**Kick-off: camera-carrying tailsitter drone**

Survey and film crews want the reach of an aeroplane from sites with no runway. We will build them a battery-driven tailsitter VTOL flying wing: it stands on its tail to take off and land, and cruises on its wing. Plan for 3,000 a year.

What they need:

- **Payload:** a 120 g action camera looking forward, up to 65 mm wide and 45 mm high with rounded corners. The aircraft must also fly with a 60 g camera, or with none.
- **Endurance:** one hour in the air, with two minutes of hover and 15% left in the pack. Cruise draws 80 W at most.
- **Supply:** the crews' own 15.2 V, 5.5 Ah lithium packs, 96 x 74 x 30 mm and 455 g, with XT60 plugs rated at 60 A. They are charged outside the aircraft.
- **Take-off mass:** 1,750 g.
- **Size:** span up to 1,350 mm; standing height up to 550 mm. For transport it comes apart by hand, without tools, into pieces no longer than 600 mm.
- **Thrust:** at least 1.5 times the weight, even with the pack down to 14 V.
- **Strength:** a 3 g pull-up in cruise, and a hard landing that puts 30 N on any one point of support.
- **Ground:** it stands by itself on a 10 degree slope.
- **Control:** a 2.4 GHz handset, with a live forward view for the operator.
- **Environment:** outdoors in dry weather.
- **Repair:** a workshop with ordinary hand tools can change a motor, a propeller or a connector between modules.

Our shop machines metal, cuts and bends sheet, moulds plastics, rubber and particle foam, prints prototypes, and assembles circuit boards. Outside suppliers cover castings, composites, springs, cables, motors, radios and standard hardware.

---

Axes: x along the span, y aft from the nose, z up from the seam of the body.

## What the brief turns into

The foam grade that we mould weighs 150 g/L, so I size loads for an estimated 1,990 g, not for the 1,750 g asked.

- **Hover:** 1.99 x 9.81 = 19.5 N, or 4.9 N a rotor with four.
- **3 g:** an outer wing has about 0.050 of 0.218 m² of area. 3 x 19.5 x 0.23 = 13 N; I take 15 N at x = 390.
- **Landing:** 30 N on one foot.
- **Energy:** 15.2 x 5.5 x 0.85 = 71 Wh. Two minutes of hover at an estimated 255 W take 8.5 Wh. The remaining 62.6 Wh last 58 minutes at 65 W.

A plain quadcopter would hover for 71 / 255 h, or 17 minutes. The wing must do the work.

## Flying without control surfaces

1. **Four fixed rotors, above and below the wing.** Elevons would need servos, hinges and linkages in foam, and hover needs differential thrust anyway. With the motors 154 mm above and below the wing, thrust alone steers in both modes. The price is that one dead motor ends control. So the autopilot stops the other three once its gyro shows that the aircraft no longer follows, which is to be tested on a tether before release, and the manual forbids flying over people.

2. **Axes canted 8 degrees toward the wing.** In hover a rotor's reaction torque is only 0.07 N m. The cant adds 4.9 x sin 8° x 0.235 = 0.16 N m in the same direction.

3. **A self-trimming section.** The mean line dips through the chord at 70% of its length and turns up again toward the trailing edge. The wing is about 23 mm thick at the pylon, on a chord of about 175 mm.

4. **Balance fixed by stops.** I estimate the neutral point at y = 243 and the balance at 235. Taking 120 g out of the nose moves the balance by 120 x 191 / 1,870 = 12 mm aft, past the neutral point. So two 60 g steel plates replace whatever the camera lacks. The pack slides forward to a stop at y = 201, since 10 mm of slack there would shift the balance by 2.3 mm. A keel under the hatch stops it from sliding back.

## Rotors, and how they come out

5. **229 x 152 mm propellers on 750 rpm/V outrunners, direct drive.** Hover needs 0.07 N m against 0.12 lasting. Full throttle on a charged pack would take 14 A x 0.0127 = 0.18 N m; the controllers' 13 A limit holds it to 0.165. Two 4 x 9 x 4 mm bearings carry each shaft.

6. **Nuts that tighten against the spin.** Two are right-handed and two left-handed. The motors coast, so no braking torque undoes a nut.

7. **A drop-in motor mount.** It enters the pod from the front with the motor on it, and two screws clamp its lugs. A plug in the pod frees the leads.

## Five modules that part by hand

8. **Two H-shaped pylons carry rotors and legs.** Legs on the body would stand on a narrow tail. Here the feet are 470 x 326 mm apart with the balance about 252 mm up, so the aircraft tips only beyond about 30 degrees.

9. **Joints at x = 235.** A one-piece wing would be twice the permitted length. Body, two pylons and two outer wings plug together along the span.

10. **Centre spar: 10 x 8 mm carbon tube, half of its plies lengthwise and half at ±45 degrees.** Bending at 3 g is 15 x 390 = 5.85 N m; over 58 mm³ that is 101 MPa, against an estimated 500. A 0/90 tube would do for bending, but at 4.5 GPa in shear one rotor's 11.1 x 0.154 = 1.71 N m would twist it 1,710 x 140 / (4,500 x 580) = 0.092 rad, or 5.3 degrees. The mixed tube, at about 18 GPa, twists 1.3.

11. **Pylon joint: a forked bar and a guide pin.** They stand 63 mm apart, so a landing on one foot (30 x 163 = 4.9 N m) puts 78 N on the pin. Barbs on the fork hold the pylon until the wing is on. The pin enters before the blade connector meets.

12. **Wing joint: an 8 x 6 mm carbon tube through the hub.** Its bearings are 37 mm apart. 15 x 136 = 2.0 N m gives 55 N at the inner end and 70 N at the outer. The tube alone places the wing along the chord; the holes of pins and snaps are 0.9 mm longer that way. Three snaps carry no lift; they keep the wing, and the pylon behind it, from sliding off.

## Power, heat and signals

13. **Supply.** A supply lead runs from the pack's plug over the spar to a power board with a fuse for each motor. Four controllers lie on a 1 mm aluminium tray, which spreads their heat. Air enters through three belly slots, rises through the tray and leaves behind the pack through four.

14. **Phases.** Six wires a side run through the stub wing to a 12-blade connector, two 10 A blades to a phase, then up and down the struts.

15. **Sensors.** The autopilot rests on four silicone balls, away from rotor vibration. The satellite receiver sits above it under the foam cover, about 30 mm from the nearest motor leads, so its compass is to be tested at full current. A mast on the nose feeds the airspeed sensor through a hose.

16. **Arming button in the chin.** Hands reach the pack's plug between the propellers. The autopilot therefore gives no throttle until this button, about 165 mm ahead of the blades, has been held for a second, and asks for that again after each disarming, so that the handset alone cannot start the motors while the pack is unplugged. The manual has the crew shut the hatch first, and disarm before they open it.

## Making

- **Body shells, cover, hatch, outer wings:** moulded foam, mostly with 5 mm body walls at back and belly, and 2 degrees of draft in the pockets. Two cells cored from each wing's root save mass. The trailing edge is 3 mm thick.
- **Pylon shells:** PC-ABS, injection moulded, 1.2 mm walls, split on the pylon's plane.
- **Body ribs, motor mounts, propellers:** glass-filled nylon, injection moulded. Slides form the backs of the body ribs' barbs.
- **Wing ribs:** PC-ABS like the hub, so that damp air hardly changes their pitch.
- **Nose cap, mast:** ASA. **Nose frame, anchors, sleeves:** ABS. **Feet:** TPE. All injection moulded.
- **Propeller nuts:** turned aluminium.
- **Tray, ballast plates, battery floor and bridge:** laser-cut aluminium, steel and plywood.
- **Autopilot, power board:** FR4, assembled here.
- **Bought:** motors, controllers, radios, pilot's camera, arming button, connectors, carbon tubes, magnets, dampers, screws.

## Assembly and service

1. Glue battery floor, bridge, magnets and aerials into the lower shell, then the finished tray.
2. Screw a motor socket into each body rib, push the ribs onto the spar and glue it in. Plug in the phases.
3. Glue on the upper shell, with anchors and mast.
4. Fit nose frame, pilot's camera, arming button, nose cap and cover.
5. Lay feet and wires in a pylon and cement its shells. Fit the plug, then the motors on their mounts, and last the six screws.
6. Glue tube and rib into each wing.
7. Push on pylons, then wings. Fit propellers, pack and hatch.

For service, the cover has four screws, the hatch four pairs of magnets, and each connector between modules two screws a half, from outside. The cemented pylon shells are replaced whole.

## Check against the brief

- **3,000 a year:** not shown. The foam and plastic parts are moulded, which suits it, but the hours for gluing, wiring and assembling 3,000 / 250 = 12 a working day have to be worked out.
- **Payload:** met for 120 g, to be tested for fit: a 65 mm camera with the strap round it takes 67.4 mm of the slot's 67.8. Ballast covers lighter cameras. In level flight the camera looks forward and 18 degrees down.
- **One hour:** to be tested; estimated at 60 minutes at 15 m/s on 65 W, with no margin; the lighter foam must provide one.
- **80 W:** to be tested; estimated at 80 W at 17 m/s, where endurance falls to 49 minutes.
- **Supply:** met; the pack fits, and the load stays within the plug's 60 A. Four motors at 15 A would take all of that, and the electronics add about 0.5 A. So the controllers are limited to 13 A, which makes 4 x 13 + 0.5 = 52.5 A and leaves room for their tolerance; the plug is to be tested at that load before release. This trims a charged pack's 12 N a rotor to 12 x 13 / 14 = 11.1 N, still above the 9.1 N at 14 V.
- **Mass:** missed, about 1,990 g against 1,750. The dense foam is the cause. Body and wings must be moulded in a lighter grade that saves 240 g, and the pack's stop moved to keep the balance at 235; the foam's density has to be worked out, and the wings and glued joints tested in it.
- **Span and height:** met, about 1,200 and 487 mm.
- **Longest piece:** met, 527 mm, a pylon with its blades in line.
- **No tools:** to be tested. I estimate 40 N to push a pylon home, up to 90 N at the tightest, 40 N to pull a wing off, and then 60 N to free its pylon.
- **Thrust:** to be tested; 4 x 9.1 x cos 8° / 19.5 = 1.85 at 14 V.
- **3 g and landing:** to be tested. The centre spar has margin in bending: the landing governs with 30 x 235 = 7.05 N m, or 122 MPa against an estimated 500. Its shear strength has to be worked out against the 42 MPa from the same landing's 4.9 N m of twist; wing ribs, snaps, pylon shells, the glued foam joints and the bar's seat in the hub are unproven.
- **Slope:** met, about 30 degrees.
- **Control and view:** met in the aircraft, with a 2.4 GHz receiver, a pilot's camera in the chin and a video transmitter; a handset of the receiver's make and a 5.8 GHz screen that clamps to it must come in the box, both bought, but aren't in the parts list yet.
- **Dry weather:** met; nothing is sealed, so it must not fly in rain.
- **Repair:** met for motors and propellers; to be tested for connectors, which must be drawn out with their wires.
- **Other weak spots:** there is no power switch but the plug, and the long outer pylon shells may warp in moulding, so their shrinkage has to be worked out before the moulds are cut. As hands reach that plug between the propellers, only the arming button keeps the motors dead then; nothing senses whether the hatch is shut. That stays open until a hatch switch blocks the throttle as well.

## Open points

The model below still lacks this:

- **Lighter foam:** no release without it.
- **Hatch switch, handset and screen:** to be chosen and added.

design.py (build123d, millimetres) builds the pieces and their assembly, and ends with product, the parts list, where each made piece names the folder of its shop programs. Its other words: bodies: what moves as one, the first standing still; joins: how the copies of a body hold; joints: a tree, each at 0 in the pose drawn; cables: drawn only; order: each copy with the way it comes from, and how far; show: about six seconds of the product at work; in_place: wound, tied or threaded where it sits; yearly: how many are made in a year; spec: the ratings, loads, sizes and flows of such a product; drives: what moves each axis; tools: tool points with their payload; balances: it walks, flies, swims or balances. Part 1 of 3:

FILE: design.py
"""Tailsitter flying wing: centre body, two pylons with four canted rotors, two outer wings."""

import math
from bisect import bisect
from functools import cache
from itertools import accumulate

from build123d import *

# Airframe coordinates: x along the span, y aft from the tip of the nose, z up from the seam of the body shells.
# The five modules are plugged together, and the body lies level as in cruise; on the ground it stands nose up on its four feet.
# The neutral point of wing and fuselage together is at y = 243. The nose always carries 120 g, as ballast plates or as a camera in their place;
# with the battery against its front stop the aircraft then balances at y = 235, 5% of the mean chord of 170 ahead of that point.

# ---------------------------------------------------------------- Airframe
SPAN = 1200
PYLON_X = 235                       # plane in which stub wing, pylon and outer wing meet
BODY_LENGTH = 422
TRAILING_Y, TRAILING_Z = 380, -8
SEAM_KNEE_Y = 288                   # behind this the seam of the shells falls to the trailing edge
SEAM_SLOPE = TRAILING_Z / (TRAILING_Y - SEAM_KNEE_Y)
EDGE_THICKNESS = 3                  # blunt trailing edge
TAIL_BAND = 36                      # of that edge, which belongs to the upper shell alone
# With no control surface the section must trim itself: its mean line has 2% of camber, then dips through the chord and turns up again
MEAN_LINE_SLOPE, REFLEX_AT = 0.16, 0.7      # at the nose; fraction of the chord, for trim at 17 m/s
CREASE_X = 44                       # edge of the flat back
# (x, y) of the outline in plan
NOSE_OUTLINE = [(0, 0), (9, 0.4), (17, 1.5), (31, 7), (44, 20), (55, 43), (64, 78), (72.5, 120), (79.5, 159), (82, 167), (86, 173),
                (93, 177.2), (105, 180.2), (170, 192.3), (PYLON_X, 204.5)]
TAIL_OUTLINE = [(0, BODY_LENGTH), (9, 421.6), (18, 420), (35, 413.5), (54, 401), (65, 393.5), (79, 384), (92, 380.4), (105, TRAILING_Y), (PYLON_X, TRAILING_Y)]
# y, half width, height of the back, height of the keel, fullness of the belly, hollow of the flank
BODY_ROWS = [(0, 0, -2, -6, 2, 0), (4, 25, 3.5, -13, 2.3, 0), (14, 39, 10.5, -40, 2.7, 0), (26, 48, 17, -61, 2.9, 0), (43, 55, 25, -67, 2.9, 0),
             (60, 59.8, 31, -67.5, 2.6, 0), (76, 63.5, 35.5, -66, 2.4, 0), (98, 68.2, 40, -57.5, 2.8, 0), (127, 73.8, 44, -55, 2.85, 0),
             (159, 79.5, 45.5, -52.5, 2.9, 0), (195, 87, 44, -50, 3, 0), (240, 91, 38.5, -48, 3.3, 1.5), (280, 89, 33, -47, 3.8, 4),
             (325, 84, 26, -45.5, 4.1, 4.5), (352, 80, 20.5, -41.5, 3.7, 4), (375, 74, 11, -32, 2.9, 3), (400, 62, -2, -21, 2.4, 1), (BODY_LENGTH, 40, -12.5, -14.5, 2, 0)]
NOSE_DROOP = [(0, -3.5), (20, -1.4), (44, 0), (60, 0)]     # (y, z) of the chine
CHINE_ROUND = [(0, 4.5), (30, 3.5), (55, 2), (80, 1.5)]     # (x, height of its rounding)
BACK_FULLNESS = 2.35
BLEND = 2.4                         # the lower, the wider the fillet between fuselage and wing
WING_THICKNESS = [(0, 5), (55, 5), (72, 13), (86, 25), (100, 26), (PYLON_X, 22)]   # (x, thickness)
# Outer wing and winglet: x, z of the leading edge, its y, y of the trailing edge, the fall of that edge, thickness, lean of the section
WING_ROWS = [(PYLON_X, 0, 204.5, TRAILING_Y, -TRAILING_Z, 22, 0), (390, -1.5, 233.5, TRAILING_Y, 5, 18.2, 0), (520, -2.8, 257.7, TRAILING_Y, 2.5, 15, 0),
             (547, -3, 262.8, 380.5, 2, 14.2, 0), (561, -3, 267, 381.5, 1.5, 13.5, 4), (573, -1.8, 275, 383, 1, 12.6, 15), (582.5, 2.5, 286, 385, 0.5, 11.6, 38),
             (588, 10, 298, 386.5, 0, 10.6, 63), (591, 21, 310.5, 388, 0, 9.6, 78), (593, 35, 322, 389, 0, 8.5, 83), (594.7, 50, 334, 390.3, 0, 7.2, 83.5),
             (596.2, 64, 344.5, 391.3, 0, 6, 83.5), (SPAN / 2 - 2.3, 78, 354.5, 392, 0, 5, 83.5)]
WINGLET_TOP, WINGLET_CORNER = [(345, 76.3), (392, 69)], 8       # (y, z) along the top edge
# Two cells in each outer wing, cored from its root under skins of 4, take out some of the heavy foam
# x of the cell's end; then (y, top, bottom) across it at the rib, and at that end
WING_CELLS = [(450, [(229, 5.5, -3.5), (249, 8, -5.4), (269.5, 7.2, -6.8)], [(258, 1.2, -1.5), (262, 2.6, -3.2), (267, 3.5, -4.4)]),
              (510, [(274.5, 6.8, -7.1), (295, 4, -8.2), (315, 0.6, -8.8)], [(279, 2.4, -4.4), (295, 1.3, -5.1), (312, -1.7, -6)])]
CELL_CORNER = 1.2

# ---------------------------------------------------------------- Pylons
WALL = 1.2
HUB_FRONT, HUB_REAR, HUB_HALF, HUB_CORNER = 231.5, 343, 22, 23
LEG_Z, LEG_END_Y, LEG_HALF = 171.5, 484, 9.3
MOTOR_Y, MOTOR_Z, CANT = 253.5, 154, 8      # middle of the pod's front face; the axes lean toward the wing
# Sections of an arm: y, z of the front (then outer) edge; y, z of the rear (then inner) edge; half thickness; lengths of the two roundings.
# Every third row lies on the surface, and the two between steer it.
ARM_ROWS = [(255.5, 36, 316, 36, 11, 20, 26),
            (259, 65, 317, 65, 10.4, 19, 24), (262.6, 95, 318, 95, 9.8, 17, 21), (266.2, 124, 319, 124, LEG_HALF, 15, 17),
            (267, 131, 319.1, 126, LEG_HALF, 15, 16), (263, 136, 319.3, 128, LEG_HALF, 15, 15), (257, 138.5, 319.7, 130, LEG_HALF, 15, 14),
            (262, 160, 320.3, 133, LEG_HALF, 12, 12), (270, LEG_Z, 321.6, 135.6, LEG_HALF, 7, 10), (290, LEG_Z, 323.6, 137.6, LEG_HALF, 7, 9),
            (310, LEG_Z, 326, 140, LEG_HALF, 7, 8), (322, LEG_Z, 329.5, 141.4, LEG_HALF, 7, 7), (334, LEG_Z, 334, 141.8, LEG_HALF, 7, 7),
            (384, LEG_Z, 384, 146, 9, 7, 7), (434, LEG_Z, 434, 150.2, 8.7, 6.8, 6.8), (LEG_END_Y, LEG_Z, LEG_END_Y, 154.4, 8.4, 6.5, 6.5)]
POD_ROWS = [(247, 171.9, 247, 136.4, 16, 16, 16), (262, 171.9, 260, 136.1, 16, 16, 16), (280, 171.9, 275, 135.3, 16, 16, 16), (295, 171.9, 287, 134, 16, 16, 16),
            (300, 171.9, 290, 133.8, 16, 16, 16), (305, 171.2, 293, 140, 10, 12, 12), (317, 168.5, 300, 148, 6, 8, 8)]
# The blend round a pod's flank and tail: y, z of its toe on the arm, of its heel on the pod, and how deep it dives where it runs out
POD_BLEND = [(267.5, 134, 263, 141, 1.2), (273, 129.5, 269.5, 141.5, 0), (281, 128, 277, 141.5, 0), (289, 128, 283, 141.5, 0), (297, 131, 287, 142.5, 0),
             (303.5, 138, 289.5, 147.5, 0), (309, 148, 293, 154, 0), (312.5, 158, 296, 160.5, 0), (313, 166.5, 298.5, 167, 0.9)]
BLEND_STEERS = [(0, 0.2), (0.35, 0), (0.6, 0), (0.7, 0), (0.82, -0.1), (1, 0.4)]       # from toe to heel: share of the way, and depth under the skin
DRAFT, POD_DRAFT, RIB_DRAFT = 1.5, 0.7, 0.6
FULLNESS = 0.62                     # of a rounding: 0.55 is an ellipse
POD_SCREW_BACK, POD_SCREW_SIDE = 11, 9.5    # behind the pod's face, and beside the rotor's axis
HUB_SCREWS = [(239, 1.6), (336.5, -6.3)]    # (y, z)
TABS = [(287, 80), (335, 157), (400, 159.5), (464, 162.3)]     # (y, z) in each arm: they line up the two shells
TAB, TAB_REACH, TAB_PLAY = (5, 1), 3, (2, 0.2)                 # along and across the arm
LEG_RIBS_Y, STRUT_RIB_Y = (362, 434), 277
RIB, GUSSET = 1, 10
SCREW_D, SCREW_LENGTH, SCREW_HEAD = 2.2, 9.5, 4.2
PILOT_D, CLEAR_D, COUNTERBORE_D, BOSS_D = 1.8, 2.5, 4.7, 4.6
PYLON_CLEAR_D, PYLON_COUNTERBORE_D = 2.9, 4.9    # wide, as the screws of two long mouldings lie far apart
SCREW_SEAT = 2                      # plastic under a screw's head
FOOT_D, FOOT_HEIGHT, FOOT_NECK, FOOT_FLANGE = 12, 3, 7.4, 10.4
FOOT_Z, FOOT_GROOVE, FOOT_BORE = 163, WALL + 0.15, 3.6

# ---------------------------------------------------------------- Module joints; depths count from the pylon's plane
SADDLE_FRONT, SADDLE_REAR, SADDLE_HALF, SADDLE_CORNER = 223, 352, 28.5, 29
HUB_PLAY = 0.25
WEB = HUB_HALF + HUB_PLAY           # face of a rib's web
RIB_WALL = 1.4
SPAR_Y, SPAR_D, SPAR_BORE, SPAR_END, SPAR_SOCKET_END = 263, 10, 8, WEB + 3, 46
TUBE_PLAY = 0.15                    # round spar and wing tube, where they are glued
BAR, BAR_REACH, BAR_SLOT, BAR_SLOT_ROOT, BAR_PLAY = 10.4, 18, 3.9, 9, 0.25
BAR_TIP, BAR_TIP_LENGTH = (8, 8.8), 1.5
BAR_BARB_AT, BAR_BARB_WIDTH, BARB = 12.5, 5, 0.6
BAR_RELEASE = 40                    # angle of the barbs' backs: with its wing off, a pull of about 60 N frees a pylon
BAR_RIB, BAR_RIB_AT, BAR_RIB_PLAY = 0.8, 3.8, 0.1   # ribs in the tunnel's roof and floor guide the bar, with room for its nylon to swell
# The socket's nose stands out of the body rib, and enters the shroud of the plug, which lies flush in the hub. Both are screwed on from outside by like flanges
PLUG_Y, PLUG_Z, PLUG_LENGTH, PLUG_PLAY = 295.5, -3.6, 10.4, 0.3
SOCKET_NOSE, SOCKET_REACH, SHROUD, SHROUD_WALL, SHROUD_DEPTH = (34.6, 6.8), 6.3, (37, 9.2), 0.8, 6.5
PLUG_FLANGE, PLUG_FLANGE_AT, PLUG_SCREW_AT = (47, 7.4, 1.3), 2, 21.2
PLUG_SEAT, PLUG_BOSS = PLUG_FLANGE_AT + PLUG_FLANGE[2], PLUG_FLANGE_AT + SCREW_LENGTH + 0.5     # below the face of rib or hub
BLADES, BLADE_PITCH, BLADE, BLADE_REACH, BLADE_PLAY, TAIL = 12, 2.8, (0.7, 4), 5.5, 0.8, 4
TUBE_Y, TUBE_Z, TUBE_D, TUBE_BORE, TUBE_LENGTH = 326, -5.4, 8, 6, 240
TUBE_START, TUBE_MOUTH, TUBE_FIT = -17.8, 19.3, 0.1             # it crosses the hub, and bears in both shells
GUIDE_D, GUIDE_TIP, GUIDE_POINT, GUIDE_PLAY = 5, 12, 2.5, (0.8, 0.1)        # pin behind the socket; its play along and across the chord
HUB_PINS, HUB_PIN_D, HUB_PIN_LENGTH = [(252, 1.2), (292, -1.9)], 4, 4
TONGUES = [(272, -0.3, (4.6, 17)), (317.9, -4.3, (5, 11))]  # y, z and size; of the wing's foam, in its rib
# The ribs stand proud of the foam, so that they meet and latch however the foam has shrunk
BODY_RELIEF, WING_RELIEF = 0.7, 0.3
FINS, FIN_THICKNESS, FIN_REACH = [(236, 254), (323, 341)], 1.8, 50          # of a body rib, in the seam of the shells
FRONT_LATCH_Y, REAR_LATCH_Y, LATCH_DEPTH = 228, 346.8, 10
# The tube alone places a wing along the chord: the holes of all its pins and snaps are longer that way
LATCH_SLACK, LATCH_PLAY, LEAD_IN = 0.9, 0.3, 0.4        # along and across the chord; chamfer of a hole's mouth
LATCH_PINS, LATCH_PIN_D, LATCH_PIN_LENGTH, LATCH_PIN_POINT = [(FRONT_LATCH_Y, 1.5), (REAR_LATCH_Y, -5)], 3, 16.5, 2.5
SNAPS = [(FRONT_LATCH_Y, 8.4, 1), (FRONT_LATCH_Y, -5.4, -1), (REAR_LATCH_Y, -10.4, -1)]     # y, z of the barbed face, and the way it looks
SNAP_WIDTH, SNAP_THICKNESS, SNAP_NOSE, SNAP_BARB = 3.8, 1.5, 3.8, 0.8
SNAP_RELEASE = 55                   # angle of the barbs' backs: they draw the ribs together, and a straight pull of about 40 N frees the wing
SNAP_CATCH = LATCH_DEPTH - 0.1

# ---------------------------------------------------------------- Rotors; heights count along the axis from the pod's face
MOUNT, MOUNT_CORNER, MOUNT_FLOOR, MOUNT_PLAY = (27, 30), 11, 2.5, 0.25
MOTOR_SEAT = -1.3
MOUNT_UNDER = MOTOR_SEAT - MOUNT_FLOOR
MOUNT_CENTRE_D, MOUNT_WIRE_D, MOUNT_WIRE_X, MOUNT_HOLE_D = 7, 6, 8.7, 3.3
PHASE_PLUG, PHASE_PITCH, PHASE_NOSE, PHASE_SOCKET = (11.9, 5.2, 7), 3.5, 5, 12      # MR30
POD_PLUG_AT = (6, 0, -27)           # where a motor's plug meets its socket
MOUNT_LUG, MOUNT_LUG_END = (2.4, 6), POD_SCREW_BACK + 3.6                   # its section at the screw
# The usual motor base: four M3 holes on a cross of 16 and 19
MOTOR_HOLES = [(r * math.cos(math.radians(a)), r * math.sin(math.radians(a))) for r, a in ((8, 45), (9.5, 135), (8, 225), (9.5, 315))]
MOTOR_D, MOTOR_SPIGOT_D, MOTOR_BASE_TOP, CAN_BOTTOM, CAN_TOP, PROP_SEAT = 28, 24, 3.7, 4.3, 19.3, 22.5
BASE_SLOT, BASE_SLOT_PITCH = (5, 2.2, 4), 4                                     # for air, in pairs round the base
STATOR_D, STATOR_BOTTOM, STATOR_LENGTH, TEETH, POLES = 22, 5.7, 12, 12, 14
SHAFT_D, BEARING_D, BEARING_WIDTH, BEARINGS_AT = 4, 9, 4, (1, 14.5)             # size 684
STUD_D, STUD_PITCH, STUD_THREAD = 5, 0.8, 6.3                                   # M5
KNURLS, KNURL = 18, (3, 0.5, 0.3)                                               # grooves in the propeller's seat
PROP_D, PROP_PITCH, PROP_HUB_D, PROP_HUB_HEIGHT = 229, 152, 13.4, 9             # 9 x 6 inch
BLADE_ROWS = [(4, 9, 4.2), (12, 12.5, 4), (22, 19, 3.2), (35, 24, 2.7), (50, 25, 2.3), (70, 21.5, 1.9), (90, 15.5, 1.5), (105, 10, 1.2), (PROP_D / 2, 4.5, 1)]   # radius, chord, thickness
BLADE_ROOT, BLADE_ROOT_ANGLE, BLADE_EDGE = 30, 14, 0.7      # inside that radius the blade flattens toward the hub
BLADE_CAMBER = 0.045                # of the chord
NUT_D, NUT_LENGTH, NUT_BARREL, NUT_TIP_R, NUT_CHAMFER = 11, 15, 3, 1.6, 0.3
NUT_THREAD, NUT_DRILLED, NUT_CROSS_AT, NUT_CROSS_D = 7.6, 9, 11.8, 2
MOTOR_SCREW_LENGTH = 6
NUT_SEAT = PROP_SEAT + PROP_HUB_HEIGHT
ROTORS = [(1, 1), (-1, 1), (-1, -1), (1, -1)]       # side and level; where they agree, the rotor turns anticlockwise as seen from ahead

# ---------------------------------------------------------------- Nose; heights count forward from the cap's seam, which leans back below
CAP_Y, CAP_LEAN, CAP_WALL = 45, 18, 1.6
CAP_FACE, CAP_BROW, CAP_CHIN = 22, 6.5, [(-40, 22), (-76, 8)]
SLOT, SLOT_CORNER, SLOT_AT, SLOT_FLOOR = (68, 50), 11, -19, 4.8       # action-camera slot
RIM_WALL, RIM_LEDGE, CHEEK_TOP, CHEEK_END, SILL_TOP = 1.4, 0.3, 29, -35, 24.5        # round the slot: a cheek at each side, and a lower sill
CAP_SCREWS = [(side * 38.6, -13) for side in (1, -1)]
LENS_AT, LENS_HOLE_D = -56.5, 12
ARMING_AT, ARMING_D, ARMING_HOLE_D = (15, -54.5), 6, 7      # button beside the pilot's camera
STRAP_PITCH, STRAP_WIDTH, STRAP_THICKNESS = 26, 14, 1.2
STRAP_AT = -33                      # under the lens of an action camera
BALLAST, BALLAST_PLATES = (66.6, 48.6, 2.5), 2      # 60 g each
FRAME_THICKNESS = 1.5
FRAME_OUTLINE = [(10, 20), (24, 17), (39, 9.5), (51.5, -0.5), (48, -16), (44, -30), (38, -43), (32, -52), (25, -59.5), (17, -64.5), (8, -67)]
FRAME_WINDOW = [(30, 6), (34, -4), (33, -30), (25, -46)]
LUG_X, LUG_UNDER, LUG_SIZE, LUG_LENGTH, LUG_SCREW_BACK = 29, -51.5, (5.2, 4.2), 15.5, 12
MAST_Y, MAST_SEAT_Z, MAST_LEAN = 72, 33.2, 15
MAST_ROWS = [(0, 15, 9), (1.5, 14.5, 8.6), (3, 11.5, 6.4), (6, 8.2, 4.4), (11, 6.9, 3.7), (18, 6.2, 3.3), (24.5, 5.5, 3), (26.3, 4.6, 2.3), (27, 3, 1.2)]   # height, half length, half width
MAST_INLET_Z, MAST_INLET_D, HOSE_D = 22.5, 1.5, 4

# ---------------------------------------------------------------- Body, inside
FOAM, FOAM_DRAFT, COVER_GAP = 5, 2, 0.3
# y; the foam at back and keel, and beside the room under and over the seam. It is thicker behind the nose frame, and under the hollow flanks
ROOM_ROWS = [(30, 6, 9, 13), (70, 6, 9, 13), (115, FOAM, 7, 9.5), (225, FOAM, 7, 9.5), (285, FOAM, 8, 13), (BODY_LENGTH, FOAM, 8, 13)]
TAIL_ROOM_HALF = 46
COVER_FRONT, COVER_REAR, COVER_HALVES, COVER_CORNER, COVER_SEAT = 99, 254, (39.5, 55), 12, 21
LEDGE_WIDTH, LEDGE_THICKNESS = 6, 5
COVER_SCREWS = [(side * x, y) for x, y in ((29, 108.5), (46, 244)) for side in (1, -1)]
SLEEVE_D, SLEEVE_SHANK, SLEEVE_FLANGE_D, FLANGE = 4.8, 3, 7, 1.2
ANCHOR_FLANGE_D = 13
HATCH_Y, HATCH, HATCH_CORNER, HATCH_SEAT = 306.5, (123, 88), 14, -6
MAGNETS, MAGNET_D, MAGNET_HEIGHT = [(side * 55, y) for side in (1, -1) for y in (276, 337)], 6, 3
HATCH_REAR, HATCH_RIM, PILLAR_D = HATCH_Y + HATCH[1] / 2, 9, 12     # each magnet sits in a pillar
NOTCH_WIDTH, NOTCH_FLOOR, NOTCH_RAMP = 19, 6, 26        # a scoop that runs out aft, at this angle
LIP_UNDER, LIP = 15, 4              # of the hatch, for a fingertip in the notch
# The pack drops through the hatch, and slides forward under the spar to a stop that sets the balance. A hook-and-loop pad holds it there,
# and with the hatch shut a keel stands behind it, which bears on the bay's rear wall when the aircraft stands on its tail. Sizes
BATTERY, PULL_TAB = (96, 74, 30), (20, 0.8, 24)
BAY_FRONT, BAY_REAR, BAY_WIDTH, BAY_FLOOR, BAY_WALL, STOP_WALL = 201, 345.5, 97.2, -37.5, 6.5, 8
RAMP_Y, RAMP = 330, 8               # behind this the floor rises with the belly, at this angle
BATTERY_Y, BATTERY_REAR, BATTERY_Z = BAY_FRONT + BATTERY[1] / 2, BAY_FRONT + BATTERY[1], BAY_FLOOR + BATTERY[2] / 2
BATTERY_PAD = (40, 20, 1.25)        # each half
KEEL_WIDTH, KEEL_Z, KEEL_GAP, KEEL_LEAD_IN = 8, -23, 0.5, 3
PLY, FLOOR_SIZE, BRIDGE = 2, (66, BATTERY[1]), (110, 22)
TUNNEL_WIDTH, TUNNEL_TOP = 54, 13   # over the spar, for the supply lead and the cooling air
XT60_Y, XT60_Z, XT60_PITCH, BALANCE_AT = 322, BAY_FLOOR + 4.1, 8.4, (24, 308)
VENT, INLETS, OUTLETS = (4, 26), [(x, 113) for x in (-10, 0, 10)], [(x, 290) for x in (-32, -22, 22, 32)]
TRAY_FRONT, TRAY_KNEE, TRAY_REAR, TRAY_HALVES, TRAY_Z, TRAY_THICKNESS = 70, 152, 192, (41.5, 51.5), -26, 1
TRAY_TOP, TRAY_WINDOW = TRAY_Z + TRAY_THICKNESS, (32, 30)
TRAY_PADS = [(side * x, y) for x, y in ((36, 114), (42, 166)) for side in (1, -1)]
AERIAL_FLOOR, WIRE_FLOOR, AERIAL_AT = -5.8, -8.2, (125, 232)    # of the rooms in a stub wing
BOARD_THICKNESS, BOARD_CORNER, BOARD_HOLE_D = 1.6, 3, 3.2
STANDOFF_D, STANDOFF, BOARD_SCREW_LENGTH = 4.2, 6, 6
# A flat, hollow ball with a collar, a neck and a lip at each end. On four, the autopilot's 14 g swing at 30 to 35 Hz
DAMPER_D, DAMPER_WALL, DAMPER_COLLAR, DAMPER_NECK, DAMPER_LIP, DAMPER_BORE = 11, 0.6, 0.8, 4, (5.6, 1.8), 2.4
BOARD_UNDER = TRAY_Z + STANDOFF
BOARD_TOP = BOARD_UNDER + BOARD_THICKNESS
AUTOPILOT_Y, AUTOPILOT = 114, (60, 48)
POWER_Y, POWER_BOARD = 166, (72, 52)
AUTOPILOT_HOLES, POWER_HOLES = ([(a * (x / 2 - 4.5), b * (y / 2 - 4.5)) for a in (1, -1) for b in (1, -1)] for x, y in (AUTOPILOT, POWER_BOARD))
ESC, ESC_AT, ESC_SOCKET_AT, ESC_SOCKET = (13, 26, 5.5), [(38.5, 118), (44.5, 166)], 9, 6       # for the upper and the lower rotor of a side
RECEIVER_AT, TRANSMITTER_AT, RADIO = (26, 80), (-26, 80), (30, 16, 6)
AIRSPEED_AT, AIRSPEED = (0, 80), (20, 14, 6)
GPS_Y, GPS, GPS_PAD_Z = 128, (28, 28, 9), 35
# Plugs and wire pads of the boards, from each board's middle
AUTOPILOT_PLUGS = {"power": (0, 19.5), "gps": (-5, -19.5), "airspeed": (6.5, -19.5), "receiver": (25.5, -6), "video": (-25.5, -6), "arming": (15, -19.5)}
POWER_PLUG, PLUG_HEIGHT = (0, -21.5), 3.6
BATTERY_PADS, BATTERY_PAD_HOLE = [(4.2, 21), (-4.2, 21)], 3.75      # plus, minus
OUTLET_PINS, OUTLET_PITCH, OUTLET_HOLE, OUTLET_HEIGHT = [(31, 2), (31, 14)], 5, 1.8, 10     # plus pin of the XT30 for each controller of a side
THROTTLE_PLUGS = [(31, -12), (19, 21.3)]
PIN_PITCH = 1.25                    # JST GH
# Ways of the flat cable between the boards
LINK = ["+5V", "+5V", "VOLTS", "AMPS", "MOTOR1", "MOTOR2", "MOTOR3", "MOTOR4", "GND", "GND"]


# ================================================================ Curves and skins
def slope(degrees):
    return math.tan(math.radians(degrees))


def curve(table, column=1):
    """A smooth function through a table's rows that never overshoots them."""
    xs, ys = [r[0] for r in table], [r[column] for r in table]
    rates = [(d - c) / (b - a) for a, b, c, d in zip(xs, xs[1:], ys, ys[1:])]
    slopes = [rates[0], *(2 * p * q / (p + q) if p * q > 0 else 0 for p, q in zip(rates, rates[1:])), rates[-1]]

    def value(x):
        k = min(max(bisect(xs, x) - 1, 0), len(xs) - 2)
        h = xs[k + 1] - xs[k]
        t = min(max((x - xs[k]) / h, 0), 1)
        return (1 - t) ** 2 * ((1 + 2 * t) * ys[k] + t * h * slopes[k]) + t * t * ((3 - 2 * t) * ys[k + 1] + (t - 1) * h * slopes[k + 1])
    return value


leading_y, trailing_y, wing_thickness = curve(NOSE_OUTLINE), curve(TAIL_OUTLINE), curve(WING_THICKNESS)
half_width, back_z, keel_z, belly_fullness, flank_hollow = (curve(BODY_ROWS, k) for k in range(1, 6))
room_wall, room_under, room_over = (curve(ROOM_ROWS, k) for k in range(1, 4))
nose_droop, chine_round = curve(NOSE_DROOP), curve(CHINE_ROUND)


def seam_z(y):
    """Height of the seam between the body shells."""
    return max(y - SEAM_KNEE_Y, 0) * SEAM_SLOPE


def aerofoil(u, chord, thickness, fall):
    """Upper and lower height at the fraction u of the chord: NACA four-digit thickness on a reflexed mean line, with a blunt trailing edge."""
    half = 5 * thickness * (0.2969 * u ** 0.5 - 0.126 * u - 0.3516 * u ** 2 + 0.2843 * u ** 3 - 0.1036 * u ** 4) + EDGE_THICKNESS / 2 * u
    middle = MEAN_LINE_SLOPE * chord * u * (1 - u) * (1 - u / REFLEX_AT) - fall * u
    return middle + half, middle - half


def skin_z(x, y):
    """Upper and lower height of the centre body: fuselage and wing, blended."""
    x = abs(x)
    front, rear = leading_y(x), trailing_y(x)
    u = min(max((y - front) / (rear - front), 0), 1)
    share = (wing_thickness(x) - wing_thickness(0)) / (wing_thickness(PYLON_X) - wing_thickness(0))
    share = min(share, 1)
    base = nose_droop(y) + seam_z(rear) * u * share + seam_z(y) * (1 - share)
    wing = aerofoil(u, (rear - front) * share, wing_thickness(x), 0)
    across = min(x / max(half_width(y), 1e-3), 1)
    flank = max(x - CREASE_X, 0) / max(half_width(y) - CREASE_X, 1)
    nose = math.sqrt(1 - math.exp(-max(y - front, 0) / 3))
    ends, lip = nose * (1 - max(1 - (rear - y) / 14, 0) ** 2), nose * chine_round(x) * (1 - u) ** 4
    back = (back_z(y) - base) * (1 - across ** BACK_FULLNESS) - flank_hollow(y) * 4 * flank * max(1 - flank, 0)
    belly = (base - keel_z(y)) * (1 - across ** belly_fullness(y))
    blend = lambda a, b: (max(a * ends, 0) ** BLEND + abs(b) ** BLEND + lip ** BLEND) ** (1 / BLEND)
    return base + blend(back, wing[0]), base - blend(belly, wing[1])


def section_points(point, count):
    """From the trailing edge over the top, round the nose and back underneath; point(u, side) gives each."""
    spots = [(1 - math.cos(math.pi * 0.9 * k / count)) / (1 - math.cos(math.pi * 0.9)) for k in range(count + 1)]
    return [point(u, 0) for u in spots[:0:-1]] + [point(u, 1) for u in spots]


def section(points):
    """A wing section: one spline, closed by the blunt trailing edge."""
    return Wire([Edge.make_spline(points, parameters=list(range(len(points)))), Edge.make_line(points[-1], points[0])])


def even_stations(points_at, start, end, count):
    """Stations whose sections lie equally far apart; a loft through uneven ones bulges."""
    fine = [start + (end - start) * k / 300 for k in range(301)]
    rows, run = [points_at(s) for s in fine], [0]
    for a, b in zip(rows, rows[1:]):
        run.append(run[-1] + sum((q - p).length for p, q in zip(a, b)))
    station = curve(list(zip(run, fine)))
    return [station(run[-1] * k / count) for k in range(count + 1)]


def body_points(x, count=34):
    along = lambda u: leading_y(abs(x)) + u * (trailing_y(abs(x)) - leading_y(abs(x)))
    return section_points(lambda u, side: Vector(x, along(u), skin_z(x, along(u))[side]), count)


def symmetric_loft(points_at, stations):
    """Lofted past the centre line, so that it crosses it square, then halved and mirrored."""
    half = Solid.make_loft([section(points_at(x)) for x in [-x for x in stations[6:0:-1]] + stations]).split(Plane.YZ)
    return half + half.mirror(Plane.YZ)


@cache
def body_skin():
    """Fuselage and stub wings, from rib to rib."""
    return symmetric_loft(body_points, even_stations(lambda x: body_points(x, 6), 0, PYLON_X, 36))


wing_run = [0, *accumulate(math.dist(a[:2], b[:2]) for a, b in zip(WING_ROWS, WING_ROWS[1:]))]
wing_columns = [curve([(s, *row) for s, row in zip(wing_run, WING_ROWS)], k) for k in range(1, 8)]


def wing_point(s, u, side):
    """A point of the outer wing, s along its spine from the root and the fraction u along its chord."""
    x, z, front, rear, fall, thickness, lean = (column(s) for column in wing_columns)
    flat = math.cos(math.radians(lean))
    high = aerofoil(u, (rear - front) * flat, thickness, fall)[side]
    return Vector(x - high * math.sin(math.radians(lean)), front + u * (rear - front), z + high * flat)


def wing_points(s, count=14):
    return section_points(lambda u, side: wing_point(s, u, side), count)


@cache
def wing_skin():
    """Outer wing and winglet in one loft."""
    stations = even_stations(lambda s: wing_points(s, 2), 0, wing_run[-1], 32)
    return Solid.make_loft([section(wing_points(s)) for s in stations])


def arm_section(row):
    """Ten steering points of half a section, from edge to edge over the side: rounding, flat, rounding."""
    ay, az, by, bz, half, a, b = row
    front, rear = Vector(0, ay, az), Vector(0, by, bz)
    way, length = (rear - front).normalized(), (rear - front).length
    lean, flat = slope(DRAFT) * half * FULLNESS, length - a - b
    spots = [(0, 0), (lean, half * FULLNESS), (a * (1 - FULLNESS), half), (a, half), (a + flat / 3, half), (length - b - flat / 3, half),
             (length - b, half), (length - b * (1 - FULLNESS), half), (length - lean, half * FULLNESS), (length, 0)]
    return [front + way * s + Vector(x, 0, 0) for s, x in spots]


def patched(net):
    """The half solid on x = 0 whose skin follows a net of steering points, four rows by four to a patch; both ends are flat."""
    faces = [Face.make_bezier_surface([row[j:j + 4] for row in net[i:i + 4]]) for i in range(0, len(net) - 1, 3) for j in (0, 3, 6)]
    run = lambda points: [Edge.make_bezier(*points[k:k + 4]) for k in range(0, len(points) - 1, 3)]
    chords = [Edge.make_line(row[0], row[-1]) for row in (net[0], net[-1])]
    faces += [Face(Wire([*run(row), chord])) for row, chord in zip((net[0], net[-1]), chords)]
    faces.append(Face(Wire([*run([r[0] for r in net]), chords[1], *run([r[-1] for r in net]), chords[0]])))
    solid = Solid(Shell(faces))
    return solid.fix()


def inset_rows(rows, wall):
    """The rows of the room inside a wall."""
    out = []
    for k, row in enumerate(rows):
        before, after, edges = rows[max(k - 1, 0)], rows[min(k + 1, len(rows) - 1)], []
        for i, other in ((0, 2), (2, 0)):
            ways = [Vector(q[i] - p[i], q[i + 1] - p[i + 1]).normalized() for p, q in ((before, row), (row, after)) if p is not q]
            way = sum(ways, Vector()).normalized()
            normal = Vector(-way.Y, way.X)
            normal *= math.copysign(wall, normal.dot(Vector(row[other] - row[i], row[other + 1] - row[i + 1])))
            edges += [row[i] + normal.X, row[i + 1] + normal.Y]
        out.append((*edges, row[4] - wall, row[5] - wall, row[6] - wall))
    return out


@cache
def arms_skin(wall=0.0):
    """Half a pylon without its pods: leg, strut, flare and hub, and the same again below. With wall: the room in it."""
    rows = inset_rows(ARM_ROWS, wall) if wall else list(ARM_ROWS)
    rows[-1] = (LEG_END_Y - wall, rows[-1][1], LEG_END_Y - wall, *rows[-1][3:])
    arm = [arm_section(row) for row in rows]
    arm[-1] = [p - Vector(0, p.X * slope(DRAFT), 0) for p in arm[-1]]
    plan = arm_section((HUB_FRONT + wall, 0, HUB_REAR - wall, 0, HUB_HALF - wall, HUB_CORNER - wall, HUB_CORNER - wall))
    halves = []
    for side, up in enumerate((1, -1)):
        limb = [[Vector(p.X, p.Y, up * p.Z) for p in row] for row in arm]
        rim = [Vector(p.X, p.Y, skin_z(PYLON_X, p.Y)[side] - up * wall * 0.95) for p in plan]
        toe = [Vector(r.X + 0.62 * (s.X - r.X), r.Y + 0.62 * (s.Y - r.Y), r.Z + up * 2.5) for r, s in zip(rim, limb[0])]
        heel = [s + (s - t) * (0.68 * abs(s.Z - r.Z) / abs(t.Z - s.Z)) for r, s, t in zip(rim, limb[0], limb[1])]
        halves.append([rim, toe, heel, *limb])
    band = [[low + (high - low) * t for high, low in zip(halves[0][0], halves[1][0])] for t in (1 / 3, 2 / 3)]
    return patched(halves[1][::-1] + band + halves[0])


def motor_plane(up, x=0):
    """On the pod's front face, z along the rotor's axis and pointing forward."""
    cant = math.radians(CANT)
    return Plane((x, MOTOR_Y, up * MOTOR_Z), x_dir=(1, 0, 0), z_dir=(0, -math.cos(cant), -up * math.sin(cant)))


@cache
def pod_skin(up, wall=0.0):
    rows = inset_rows(POD_ROWS, wall) if wall else POD_ROWS
    face = motor_plane(up).offset(-wall)
    pod = patched([[Vector(p.X, p.Y, up * p.Z) for p in arm_section(row)] for row in rows])
    return pod.split(Plane(face.origin, z_dir=face.z_dir + Vector(slope(POD_DRAFT), 0, 0)), Keep.BOTTOM)


def pod_blend(wall):
    """Of the upper pod; each section is steered by points on the skins of arm and pod."""
    skins, table = [arms_skin(wall), pod_skin(1, wall)], [(k, *row) for k, row in enumerate(POD_BLEND)]
    height = lambda y, z: max(p.X for skin in skins for p, _ in skin.find_intersection_points(Axis((0, y, z), (1, 0, 0))))
    sections = []
    for step in range(2 * len(table) - 1):
        ay, az, by, bz, dive = (curve(table, k)(step / 2) for k in range(1, 6))
        spots = [(ay + (by - ay) * share, az + (bz - az) * share, depth) for share, depth in BLEND_STEERS]
        points = [Vector(height(y, z) - depth - dive, y, z) for y, z, depth in spots]
        sections.append(Wire([Edge.make_bezier(*points), *Wire.make_polygon([points[-1], (2, by, bz), (2, ay, az), points[0]], close=False).edges()]))
    return Solid.make_loft(sections)


@cache
def pylon_skin(wall=0.0):
    """Half a pylon with its pods. With wall: the room in it."""
    blend = pod_blend(wall)
    return arms_skin(wall) + [pod_skin(1, wall), pod_skin(-1, wall)] + [blend, blend.mirror(Plane.XY)]


def peg(plane, x, y, start, end, d, draft=0.0):
    """A round peg or hole along the plane's normal, d across at its start and widening by the draft toward its end."""
    base = Plane(plane.from_local_coords((x, y, start)), x_dir=plane.x_dir, z_dir=plane.z_dir * math.copysign(1, end - start))
    length = abs(end - start)
    return Solid.make_cone(d / 2, d / 2 + length * slope(draft), length, base) if draft else Solid.make_cylinder(d / 2, length, base)


def pad(plane, x, y, start, end, size, draft=0.0):
    """The same with a rectangular section."""
    grow = 2 * abs(end - start) * slope(draft)
    return Solid.make_loft([Wire.make_rect(size[0] + more, size[1] + more, plane.offset(z)).translate(plane.x_dir * x + plane.y_dir * y)
                            for z, more in ((start, 0), (end, grow))], ruled=True)


def prism(plane, points, start, end):
    return Solid.extrude(Face(Wire.make_polygon([plane.from_local_coords((*p, start)) for p in points])), plane.z_dir * (end - start))


def handed(part, hand):
    return part if hand > 0 else part.mirror(Plane.YZ)


SIDE = Plane.YZ     # (y, z) on the pylon's plane, and the depth from it
CAP = Plane((0, CAP_Y, 0), x_dir=(1, 0, 0), z_dir=(0, -math.cos(math.radians(CAP_LEAN)), -math.sin(math.radians(CAP_LEAN))))
_, CHIN_Y, CHIN_Z = CAP.from_local_coords((0, LUG_UNDER, -LUG_SCREW_BACK)) - Vector(0, 0, SLEEVE_SHANK)      # where the chin sleeves' flanges seat
MAST_SEAT = Plane.XY.rotated((MAST_LEAN, 0, 0))
POD_SCREWS = [tuple(motor_plane(up).from_local_coords((0, side * POD_SCREW_SIDE, -POD_SCREW_BACK)))[1:] for up in (1, -1) for side in (1, -1)]
# (y, z) of each screw, and the depth at which its two bosses end: in a pod they leave room for the mount's lug
PYLON_SCREWS = [*((at, MOUNT_LUG[0] / 2) for at in POD_SCREWS), *((at, 0) for at in HUB_SCREWS)]
PLUG_SCREWS = [(PLUG_Y + side * PLUG_SCREW_AT, PLUG_Z) for side in (1, -1)]


# ================================================================ Pylon shells, built toward +x from the pylon's plane
def bar_size(depth):
    """Across the forked bar, which tapers from the body rib's web to its tip."""
    return BAR - 2 * (WEB - depth) * slope(RIB_DRAFT)


def bar_tunnel(end, draft):
    """From the pylon's plane outward. The bar slides on two low ribs in its roof and two in its floor; the side walls are plain."""
    way = pad(SIDE, SPAR_Y, 0, 0, end, [bar_size(0) + BAR_RIB_PLAY] * 2, draft)
    ribs = [pad(SIDE, SPAR_Y + at, 0, -1, end + 1, (BAR_RIB, 2 * BAR)) for at in (BAR_RIB_AT, -BAR_RIB_AT)]
    return pad(SIDE, SPAR_Y, 0, 0, end, [bar_size(0) + BAR_PLAY] * 2, draft) - [rib - way for rib in ribs]


def pointed_pin(y, z, start, end, d, point):
    """Along the span, with draft, and with a cone at its end."""
    shoulder, neck = end - math.copysign(point, end - start), d - 2 * (abs(end - start) - point) * slope(RIB_DRAFT)
    return peg(SIDE, y, z, start, shoulder, d, -RIB_DRAFT) + peg(SIDE, y, z, shoulder, end, neck, -math.degrees(math.atan(neck / 3.5 / point)))


def plug_pocket(start, end, size, wall=0.0):
    """Round the body or the flange of the motor plug or its socket."""
    return pad(SIDE, PLUG_Y, PLUG_Z, start, end, [side + PLUG_PLAY + 2 * wall for side in size[:2]], RIB_DRAFT)


def rounded_pad(plane, size, corner, start, end):
    with BuildPart() as part:
        with BuildSketch(plane.offset(start)):
            RectangleRounded(*size, corner)
        extrude(amount=end - start)
    return part.part


def drafted_slab(plane, low, high, draft):
    """A wide slab square to the plane's normal that thins along x (or thickens, if the draft is negative)."""
    reach = 20
    lean = reach * slope(draft)
    across = Plane(plane.origin, x_dir=plane.x_dir, z_dir=-plane.y_dir)
    return prism(across, [(0, low), (reach, low + lean), (reach, high - lean), (0, high)], -reach, reach)


def tabs(start, end, draft, play=0, walls=0.0):
    """One in each strut and three in each leg, each lying along its arm."""
    size = [side + play * slack + walls for side, slack in zip(TAB, TAB_PLAY)]
    return [pad(SIDE, y, up * z, start, end, size if z > MOTOR_Z else size[::-1], draft) for y, z in TABS for up in (1, -1)]

@cache
def pylon_outside(inner):
    """The shell as a solid block, with all that is formed from outside."""
    with BuildPart() as part:
        add(pylon_skin())
        if inner:
            add([peg(SIDE, *at, end + SCREW_SEAT, HUB_HALF + 1, PYLON_COUNTERBORE_D, RIB_DRAFT) for at, end in PYLON_SCREWS], mode=Mode.SUBTRACT)
            add([peg(SIDE, *at, 0, end + SCREW_SEAT, PYLON_CLEAR_D) for at, end in PYLON_SCREWS], mode=Mode.SUBTRACT)
            # Tunnel of the bar, with two grooves that let its barbs through
            add([bar_tunnel(HUB_HALF + 1, RIB_DRAFT), pad(SIDE, SPAR_Y, 0, HUB_HALF - 0.8, HUB_HALF + 1, [BAR - 0.2] * 2, 45)], mode=Mode.SUBTRACT)
            add(pad(SIDE, SPAR_Y, 0, 0, HUB_HALF + 1, (BAR_BARB_WIDTH + 0.5, bar_size(0) + 2 * BARB + BAR_PLAY), RIB_DRAFT), mode=Mode.SUBTRACT)
            # Hole of the body rib's guide pin, through the floor of the wing tube's socket
            guide = [GUIDE_D + slack for slack in GUIDE_PLAY]
            add(pad(SIDE, TUBE_Y, TUBE_Z, HUB_HALF + 1, 0.4 - TUBE_START, guide, -RIB_DRAFT), mode=Mode.SUBTRACT)
            add(pad(SIDE, TUBE_Y, TUBE_Z, HUB_HALF - 1.6, HUB_HALF + 1, [size - 0.2 for size in guide], 20), mode=Mode.SUBTRACT)
            # Window of the motor plug, seat of its flange, and holes of its screws
            add([plug_pocket(HUB_HALF - PLUG_SEAT - 2 * WALL, HUB_HALF + 1, SHROUD), plug_pocket(HUB_HALF - PLUG_SEAT, HUB_HALF + 1, PLUG_FLANGE)], mode=Mode.SUBTRACT)
            add([peg(SIDE, *at, HUB_HALF - PLUG_BOSS - 0.5, HUB_HALF - PLUG_SEAT + 0.1, PILOT_D - 0.05, RIB_DRAFT) for at in PLUG_SCREWS], mode=Mode.SUBTRACT)
        else:
            # The bar's barbs catch in this window
            add(pad(SIDE, SPAR_Y, 0, BAR_BARB_AT - 0.1, HUB_HALF + 1, (BAR, BAR + 1.6), RIB_DRAFT), mode=Mode.SUBTRACT)
            add(peg(SIDE, TUBE_Y, TUBE_Z, TUBE_MOUTH, HUB_HALF + 1, TUBE_D + TUBE_FIT, 10), mode=Mode.SUBTRACT)
            add([peg(SIDE, *at, SCREW_LENGTH - 1, HUB_HALF + 1, 2.4, RIB_DRAFT) for at in HUB_SCREWS], mode=Mode.SUBTRACT)
            add([peg(SIDE, *at, HUB_HALF + HUB_PIN_LENGTH, HUB_HALF - 0.8, HUB_PIN_D - 0.5, 3) for at in HUB_PINS])
    return part.part


@cache
def pylon_room(inner):
    """The room in a shell, less its bosses and ribs, with all openings that are formed from inside."""
    top = HUB_HALF + 2
    with BuildPart() as part:
        add(pylon_skin(WALL))
        # Bosses of the screws, with gussets in the pods; tabs or their sockets; tunnel of the bar; socket of the wing tube
        add([peg(SIDE, *at, end or -1, top, PYLON_COUNTERBORE_D + 2.2 if inner else BOSS_D, RIB_DRAFT) for at, end in PYLON_SCREWS], mode=Mode.SUBTRACT)
        add([pad(SIDE, y + GUSSET / 2, z, MOUNT_LUG[0], top, (GUSSET, RIB), RIB_DRAFT) for y, z in POD_SCREWS], mode=Mode.SUBTRACT)
        if inner:
            add(tabs(0, LEG_HALF + 2, RIB_DRAFT), mode=Mode.SUBTRACT)
        else:
            add([walls - socket for walls, socket in zip(tabs(0, LEG_HALF + 2, RIB_DRAFT, 1, 1.5), tabs(0, LEG_HALF + 2, -RIB_DRAFT, 1))], mode=Mode.SUBTRACT)
        add(pad(SIDE, SPAR_Y, 0, -1, top, (BAR + 2.4, BAR + (3 if inner else 3.8)), RIB_DRAFT), mode=Mode.SUBTRACT)
        add(peg(SIDE, TUBE_Y, TUBE_Z, -1, top, TUBE_D + 2.7, RIB_DRAFT), mode=Mode.SUBTRACT)
        if inner:
            # Collar of the motor plug, which runs from tunnel to socket, and the bosses of its screws
            collar, front, rear = HUB_HALF - PLUG_SEAT - WALL, SPAR_Y + BAR / 2, TUBE_Y - TUBE_D / 2
            add([plug_pocket(collar, top, SHROUD, WALL), pad(SIDE, (front + rear) / 2, PLUG_Z, collar, top, (rear - front, PLUG_FLANGE[1] + PLUG_PLAY + 2 * WALL), RIB_DRAFT)], mode=Mode.SUBTRACT)
            add([peg(SIDE, *at, HUB_HALF - PLUG_BOSS, collar + 0.1, BOSS_D, RIB_DRAFT) for at in PLUG_SCREWS], mode=Mode.SUBTRACT)
        # Ribs: one ties the socket to the screw's boss behind it, two tie tunnel and socket to both flares, one runs up each strut, two cross each leg
        add(pad(SIDE, HUB_SCREWS[1][0] - 4, HUB_SCREWS[1][1], -1, top, (5, RIB), RIB_DRAFT), mode=Mode.SUBTRACT)
        add([pad(SIDE, y, 0, -1, top, (RIB, 56), RIB_DRAFT) for y in (SPAR_Y, TUBE_Y)], mode=Mode.SUBTRACT)
        for up in (1, -1):
            add(pad(SIDE, STRUT_RIB_Y, up * 86, -1, 15, (RIB, 104), RIB_DRAFT), mode=Mode.SUBTRACT)
            add([pad(SIDE, y, up * 158, -1, 12, (RIB, 40), RIB_DRAFT) for y in LEG_RIBS_Y], mode=Mode.SUBTRACT)
            # Collar in the pod's mouth, with the seat and the shoulder of the motor mount
            pod, shoulder = motor_plane(up), MOUNT_UNDER - MOUNT[0] / 2 * slope(POD_DRAFT)
            add(drafted_slab(pod, shoulder - WALL, 1, -POD_DRAFT), mode=Mode.SUBTRACT)
            add(rounded_pad(pod, [size + MOUNT_PLAY for size in MOUNT], MOUNT_CORNER + MOUNT_PLAY / 2, -8, 2) & drafted_slab(pod, shoulder, 1, POD_DRAFT))
            add(rounded_pad(pod, [size - 2 * WALL for size in MOUNT], MOUNT_CORNER - WALL, shoulder - 2 * WALL, -WALL))
            add(peg(Plane.XZ, 0, up * FOOT_Z, -LEG_END_Y + 3, -LEG_END_Y - 1, FOOT_NECK))
        # The tube's socket is cored from the pylon's plane, so that it is narrowest at its two far ends
        add(peg(SIDE, TUBE_Y, TUBE_Z, 0.5 - TUBE_START if inner else TUBE_MOUTH, -1, TUBE_D + TUBE_FIT, RIB_DRAFT))
        if not inner:
            add([peg(SIDE, *at, -1, SCREW_LENGTH + (2 if end else -1), PILOT_D, -0.25) for at, end in PYLON_SCREWS])
            add(bar_tunnel(BAR_BARB_AT - 0.1, -RIB_DRAFT))
        split(bisect_by=SIDE)
    return part.part


@cache
def pylon_shell(inner):
    with BuildPart() as part:
        add(pylon_outside(inner))
        add(pylon_room(inner), mode=Mode.SUBTRACT)
        if inner:
            add(tabs(0, -TAB_REACH, -DRAFT))
    return part.part


def make_pylon_inner_shell_left():
    return handed(pylon_shell(True), -1)


def make_pylon_inner_shell_right():
    return pylon_shell(True)


def make_pylon_outer_shell_left():
    return pylon_shell(False)


def make_pylon_outer_shell_right():
    return handed(pylon_shell(False), -1)


def lead_slot():
    with BuildPart() as part:
        with BuildSketch(Plane.XY.offset(MOUNT_UNDER)):
            with Locations((MOUNT_WIRE_X + 3, 0)):
                SlotCenterToCenter(6, MOUNT_WIRE_D)
        extrude(amount=-MOUNT_UNDER, taper=-RIB_DRAFT)
    return part.part


def moulded_mount():
    thickness, width = MOUNT_LUG
    root = thickness + 2 * (POD_SCREW_BACK + MOUNT_UNDER) * slope(RIB_DRAFT)
    with BuildPart() as part:
        with BuildSketch():
            RectangleRounded(*MOUNT, MOUNT_CORNER)
        extrude(amount=MOUNT_UNDER, taper=RIB_DRAFT)
        add([pad(Plane.XY, 0, side * POD_SCREW_SIDE, MOUNT_UNDER, -MOUNT_LUG_END, (root, width), -RIB_DRAFT) for side in (1, -1)])
        chamfer(part.edges().group_by(Axis.Z)[0], 0.5)
        # Recess of the motor's spigot; holes for its shaft and its screws; a slot in which its leads are laid, with their plug on
        add(peg(Plane.XY, 0, 0, MOTOR_SEAT, 1, MOTOR_SPIGOT_D + MOUNT_PLAY, DRAFT), mode=Mode.SUBTRACT)
        holes = [((0, 0), MOUNT_CENTRE_D), *((at, MOUNT_HOLE_D) for at in MOTOR_HOLES)]
        add([peg(Plane.XY, *at, MOUNT_UNDER, 0, d, RIB_DRAFT) for at, d in holes], mode=Mode.SUBTRACT)
        add(lead_slot(), mode=Mode.SUBTRACT)
    return part.part


def make_motor_mount():
    """It goes into the pod from the front with its motor on, and the pod's two screws clamp its lugs."""
    with BuildPart() as part:
        add(moulded_mount())
        add([peg(SIDE, side * POD_SCREW_SIDE, -POD_SCREW_BACK, -2, 2, CLEAR_D) for side in (1, -1)], mode=Mode.SUBTRACT)
    return part.part


def make_foot():
    """A pad, a neck through the leg's end wall, and a barb behind it."""
    neck = -FOOT_GROOVE
    with BuildPart() as part:
        with BuildSketch(Plane.XZ) as outline:
            Polygon((0, 0), (FOOT_BORE / 2, 0), (FOOT_BORE / 2 + 0.2, neck - 2.5), (FOOT_NECK / 2, neck - 2.5), (FOOT_FLANGE / 2, neck - 0.8), (FOOT_FLANGE / 2, neck), (FOOT_NECK / 2, neck),
                    (FOOT_NECK / 2, 0), (FOOT_D / 2, 0), (FOOT_D / 2 - 0.1, FOOT_HEIGHT), (0, FOOT_HEIGHT), align=None)
            fillet(outline.vertices().group_by(Axis.Y)[-1].sort_by(Axis.X)[-1], 1)
        revolve(axis=Axis.Z)
    return part.part


# ================================================================ Ribs, built toward +x from the pylon's plane
def plan_prism(front, rear, half, corner, reach=40):
    """One side of a hub's or saddle's outline in plan, through the whole wing and a little past the pylon's plane."""
    points = [p - Vector(0, 0, reach) for p in arm_section((front, 0, rear, 0, half, corner, corner))]
    back = [points[-1], points[-1] + Vector(-2, 0.05, 0), points[0] + Vector(-2, -0.05, 0), points[0]]
    edges = [Edge.make_bezier(*points[:4]), Edge.make_line(points[3], points[6]), Edge.make_bezier(*points[6:]), *Wire.make_polygon(back, close=False).edges()]
    return Solid.extrude(Face(Wire(edges)), (0, 0, 2 * reach))


def hub_prism(grow):
    return plan_prism(HUB_FRONT - grow, HUB_REAR + grow, HUB_HALF + grow, HUB_CORNER + grow)


def saddle_prism(grow=0.0):
    return plan_prism(SADDLE_FRONT - grow, SADDLE_REAR + grow, SADDLE_HALF + grow, SADDLE_CORNER + grow)


def rib_skin(wall=0.0):
    """The wing's section over the saddle, drawn out with draft; with wall, the room between a rib's flanges."""
    spots = [SADDLE_FRONT - 4 + k * (SADDLE_REAR - SADDLE_FRONT + 8) / 12 for k in range(13)]
    ends = []
    for depth in (wall, SADDLE_HALF + 4):
        lines = [[Vector(depth, y, skin_z(PYLON_X, y)[side] + up * (depth * slope(RIB_DRAFT) - wall)) for y in spots] for side, up in enumerate((1, -1))]
        ends.append(Wire([*map(Edge.make_spline, lines), *(Edge.make_line(lines[0][k], lines[1][k]) for k in (0, -1))]))
    return Solid.make_loft(ends, ruled=True)


def rib_room(wall):
    return rib_skin(wall) - hub_prism(HUB_PLAY + wall)


def rib_blank(latch_depth=0):
    """A channel bent round the hub, open toward the foam; its ends are solid to the latch's depth."""
    with BuildPart() as part:
        add(rib_skin())
        add(saddle_prism(), mode=Mode.INTERSECT)
        add(hub_prism(HUB_PLAY), mode=Mode.SUBTRACT)
        add(rib_room(RIB_WALL).split(SIDE.offset(latch_depth)) if latch_depth else rib_room(RIB_WALL), mode=Mode.SUBTRACT)
    return part.part


def barb_crest(at, height, release):
    return at + height / slope(release)


def barb(y, z, up, at, length, height, width, release):
    """A barb on a face at z that looks up or down: its back catches at the depth -at, and after a land it runs out in a lead-in."""
    crest = barb_crest(at, height, release)
    ramp = [(-barb_crest(at, -0.5, release), z - up * 0.5), (-crest, z + up * height), (-crest - 0.3, z + up * (height - 0.03)), (-at - length, z - up * 0.2), (-at - length, z - up * 0.5)]
    return prism(Plane.XZ, ramp, -y - width / 2, -y + width / 2)


def spar_socket(play=0.0):
    return peg(SIDE, SPAR_Y, 0, SPAR_SOCKET_END + play, WEB + 0.5, SPAR_D + 3.2 + 2 * play, RIB_DRAFT)


def rib_roots(play=0.0):
    """What a body rib has in the foam: the spar's socket, the boss of its guide pin, and two fins that are glued between the shells."""
    fins = []
    for front, rear in FINS:
        lean = Vector(0, rear - front, seam_z(rear) - seam_z(front))
        plane = Plane((0, (front + rear) / 2, seam_z((front + rear) / 2)), x_dir=lean, z_dir=(1, 0, 0))
        fins.append(pad(plane, 0, 0, 12, FIN_REACH + play, (rear - front + 2 * play, FIN_THICKNESS + 2 * play), -RIB_DRAFT))
    boss = peg(SIDE, TUBE_Y, TUBE_Z, SADDLE_HALF - 2 + play, 18, GUIDE_D + 1 + 2 * play, RIB_DRAFT)
    return [spar_socket(play), *fins, boss]


def socket_recess():
    """The motor socket's flange and its screw heads lie below the web's face."""
    return plug_pocket(WEB + PLUG_SEAT, WEB - 1, PLUG_FLANGE)


def bar_slot():
    """Between the prongs, rounded at their roots."""
    with BuildPart() as part:
        add(pad(SIDE, SPAR_Y, 0, BAR_SLOT_ROOT, -BAR_REACH - 1, (BAR + 2, BAR_SLOT), RIB_DRAFT))
        fillet(part.edges().filter_by(Axis.Y).group_by(Axis.X)[-1], 1.6)
    return part.part


@cache
def body_rib():
    floor, boss, shoulder = WEB + PLUG_SEAT, WEB + PLUG_BOSS, BAR_TIP_LENGTH - BAR_REACH
    with BuildPart() as part:
        add(rib_blank(LATCH_DEPTH))
        add([root - hub_prism(HUB_PLAY + RIB_WALL / 2) for root in rib_roots()])
        # In line with the spar, the hollow bar with its two barbed and pointed prongs
        add(pad(SIDE, SPAR_Y, 0, WEB, shoulder, (BAR, BAR), -RIB_DRAFT))
        with BuildSketch(SIDE.offset(shoulder)):
            with Locations((SPAR_Y, 0)):
                Rectangle(bar_size(shoulder), bar_size(shoulder))
        with BuildSketch(SIDE.offset(-BAR_REACH)):
            with Locations((SPAR_Y, 0)):
                Rectangle(*BAR_TIP)
        loft(ruled=True)
        add([barb(SPAR_Y, up * bar_size(-BAR_BARB_AT) / 2, up, BAR_BARB_AT, -shoulder - BAR_BARB_AT, BARB, BAR_BARB_WIDTH, BAR_RELEASE) for up in (1, -1)])
        add(bar_slot(), mode=Mode.SUBTRACT)
        # Seat of the motor socket, which goes in from outside, with its window and the bosses of its two screws
        add(pad(SIDE, PLUG_Y - 1.2, PLUG_Z, floor + RIB_WALL, WEB + 0.5, (PLUG_FLANGE[0] + 5, PLUG_FLANGE[1] + 2.5), RIB_DRAFT) - hub_prism(HUB_PLAY + RIB_WALL / 2))
        add([peg(SIDE, *at, boss, floor, BOSS_D, RIB_DRAFT) for at in PLUG_SCREWS])
        add([socket_recess(), plug_pocket(floor - 1, boss + 1, SOCKET_NOSE)], mode=Mode.SUBTRACT)
        add([peg(SIDE, *at, floor - 0.1, boss + 0.1, PILOT_D - 0.05, RIB_DRAFT) for at in PLUG_SCREWS], mode=Mode.SUBTRACT)
        add(peg(SIDE, SPAR_Y, 0, SPAR_END, SPAR_SOCKET_END + 1, SPAR_D + TUBE_PLAY, RIB_DRAFT), mode=Mode.SUBTRACT)
        add(peg(SIDE, SPAR_Y, 0, BAR_SLOT_ROOT + 2, SPAR_END, 6.4, 1), mode=Mode.SUBTRACT)
        # The guide pin enters the pylon before the socket meets the plug, and shares the pylon's torque with the bar
        add(pointed_pin(TUBE_Y, TUBE_Z, WEB + 1, GUIDE_TIP, GUIDE_D, GUIDE_POINT))
        add(peg(SIDE, TUBE_Y, TUBE_Z, GUIDE_TIP + 6, SADDLE_HALF - 1.9, GUIDE_D - 2.6, 1), mode=Mode.SUBTRACT)
        # Slots for the wing's pins and snaps, each with a chamfered mouth
        room = SNAP_THICKNESS + SNAP_BARB + 0.15
        holes = [*((*at, (LATCH_PIN_D + LATCH_SLACK, LATCH_PIN_D + LATCH_PLAY)) for at in LATCH_PINS), *((y, z - up * room / 2, (SNAP_WIDTH + LATCH_SLACK, room)) for y, z, up in SNAPS)]
        add([pad(SIDE, y, z, -1, LATCH_DEPTH + 0.5, size, RIB_DRAFT) for y, z, size in holes], mode=Mode.SUBTRACT)
        add([pad(SIDE, y, z, LEAD_IN, -0.1, [side - 0.1 for side in size], 45) for y, z, size in holes], mode=Mode.SUBTRACT)
    return part.part
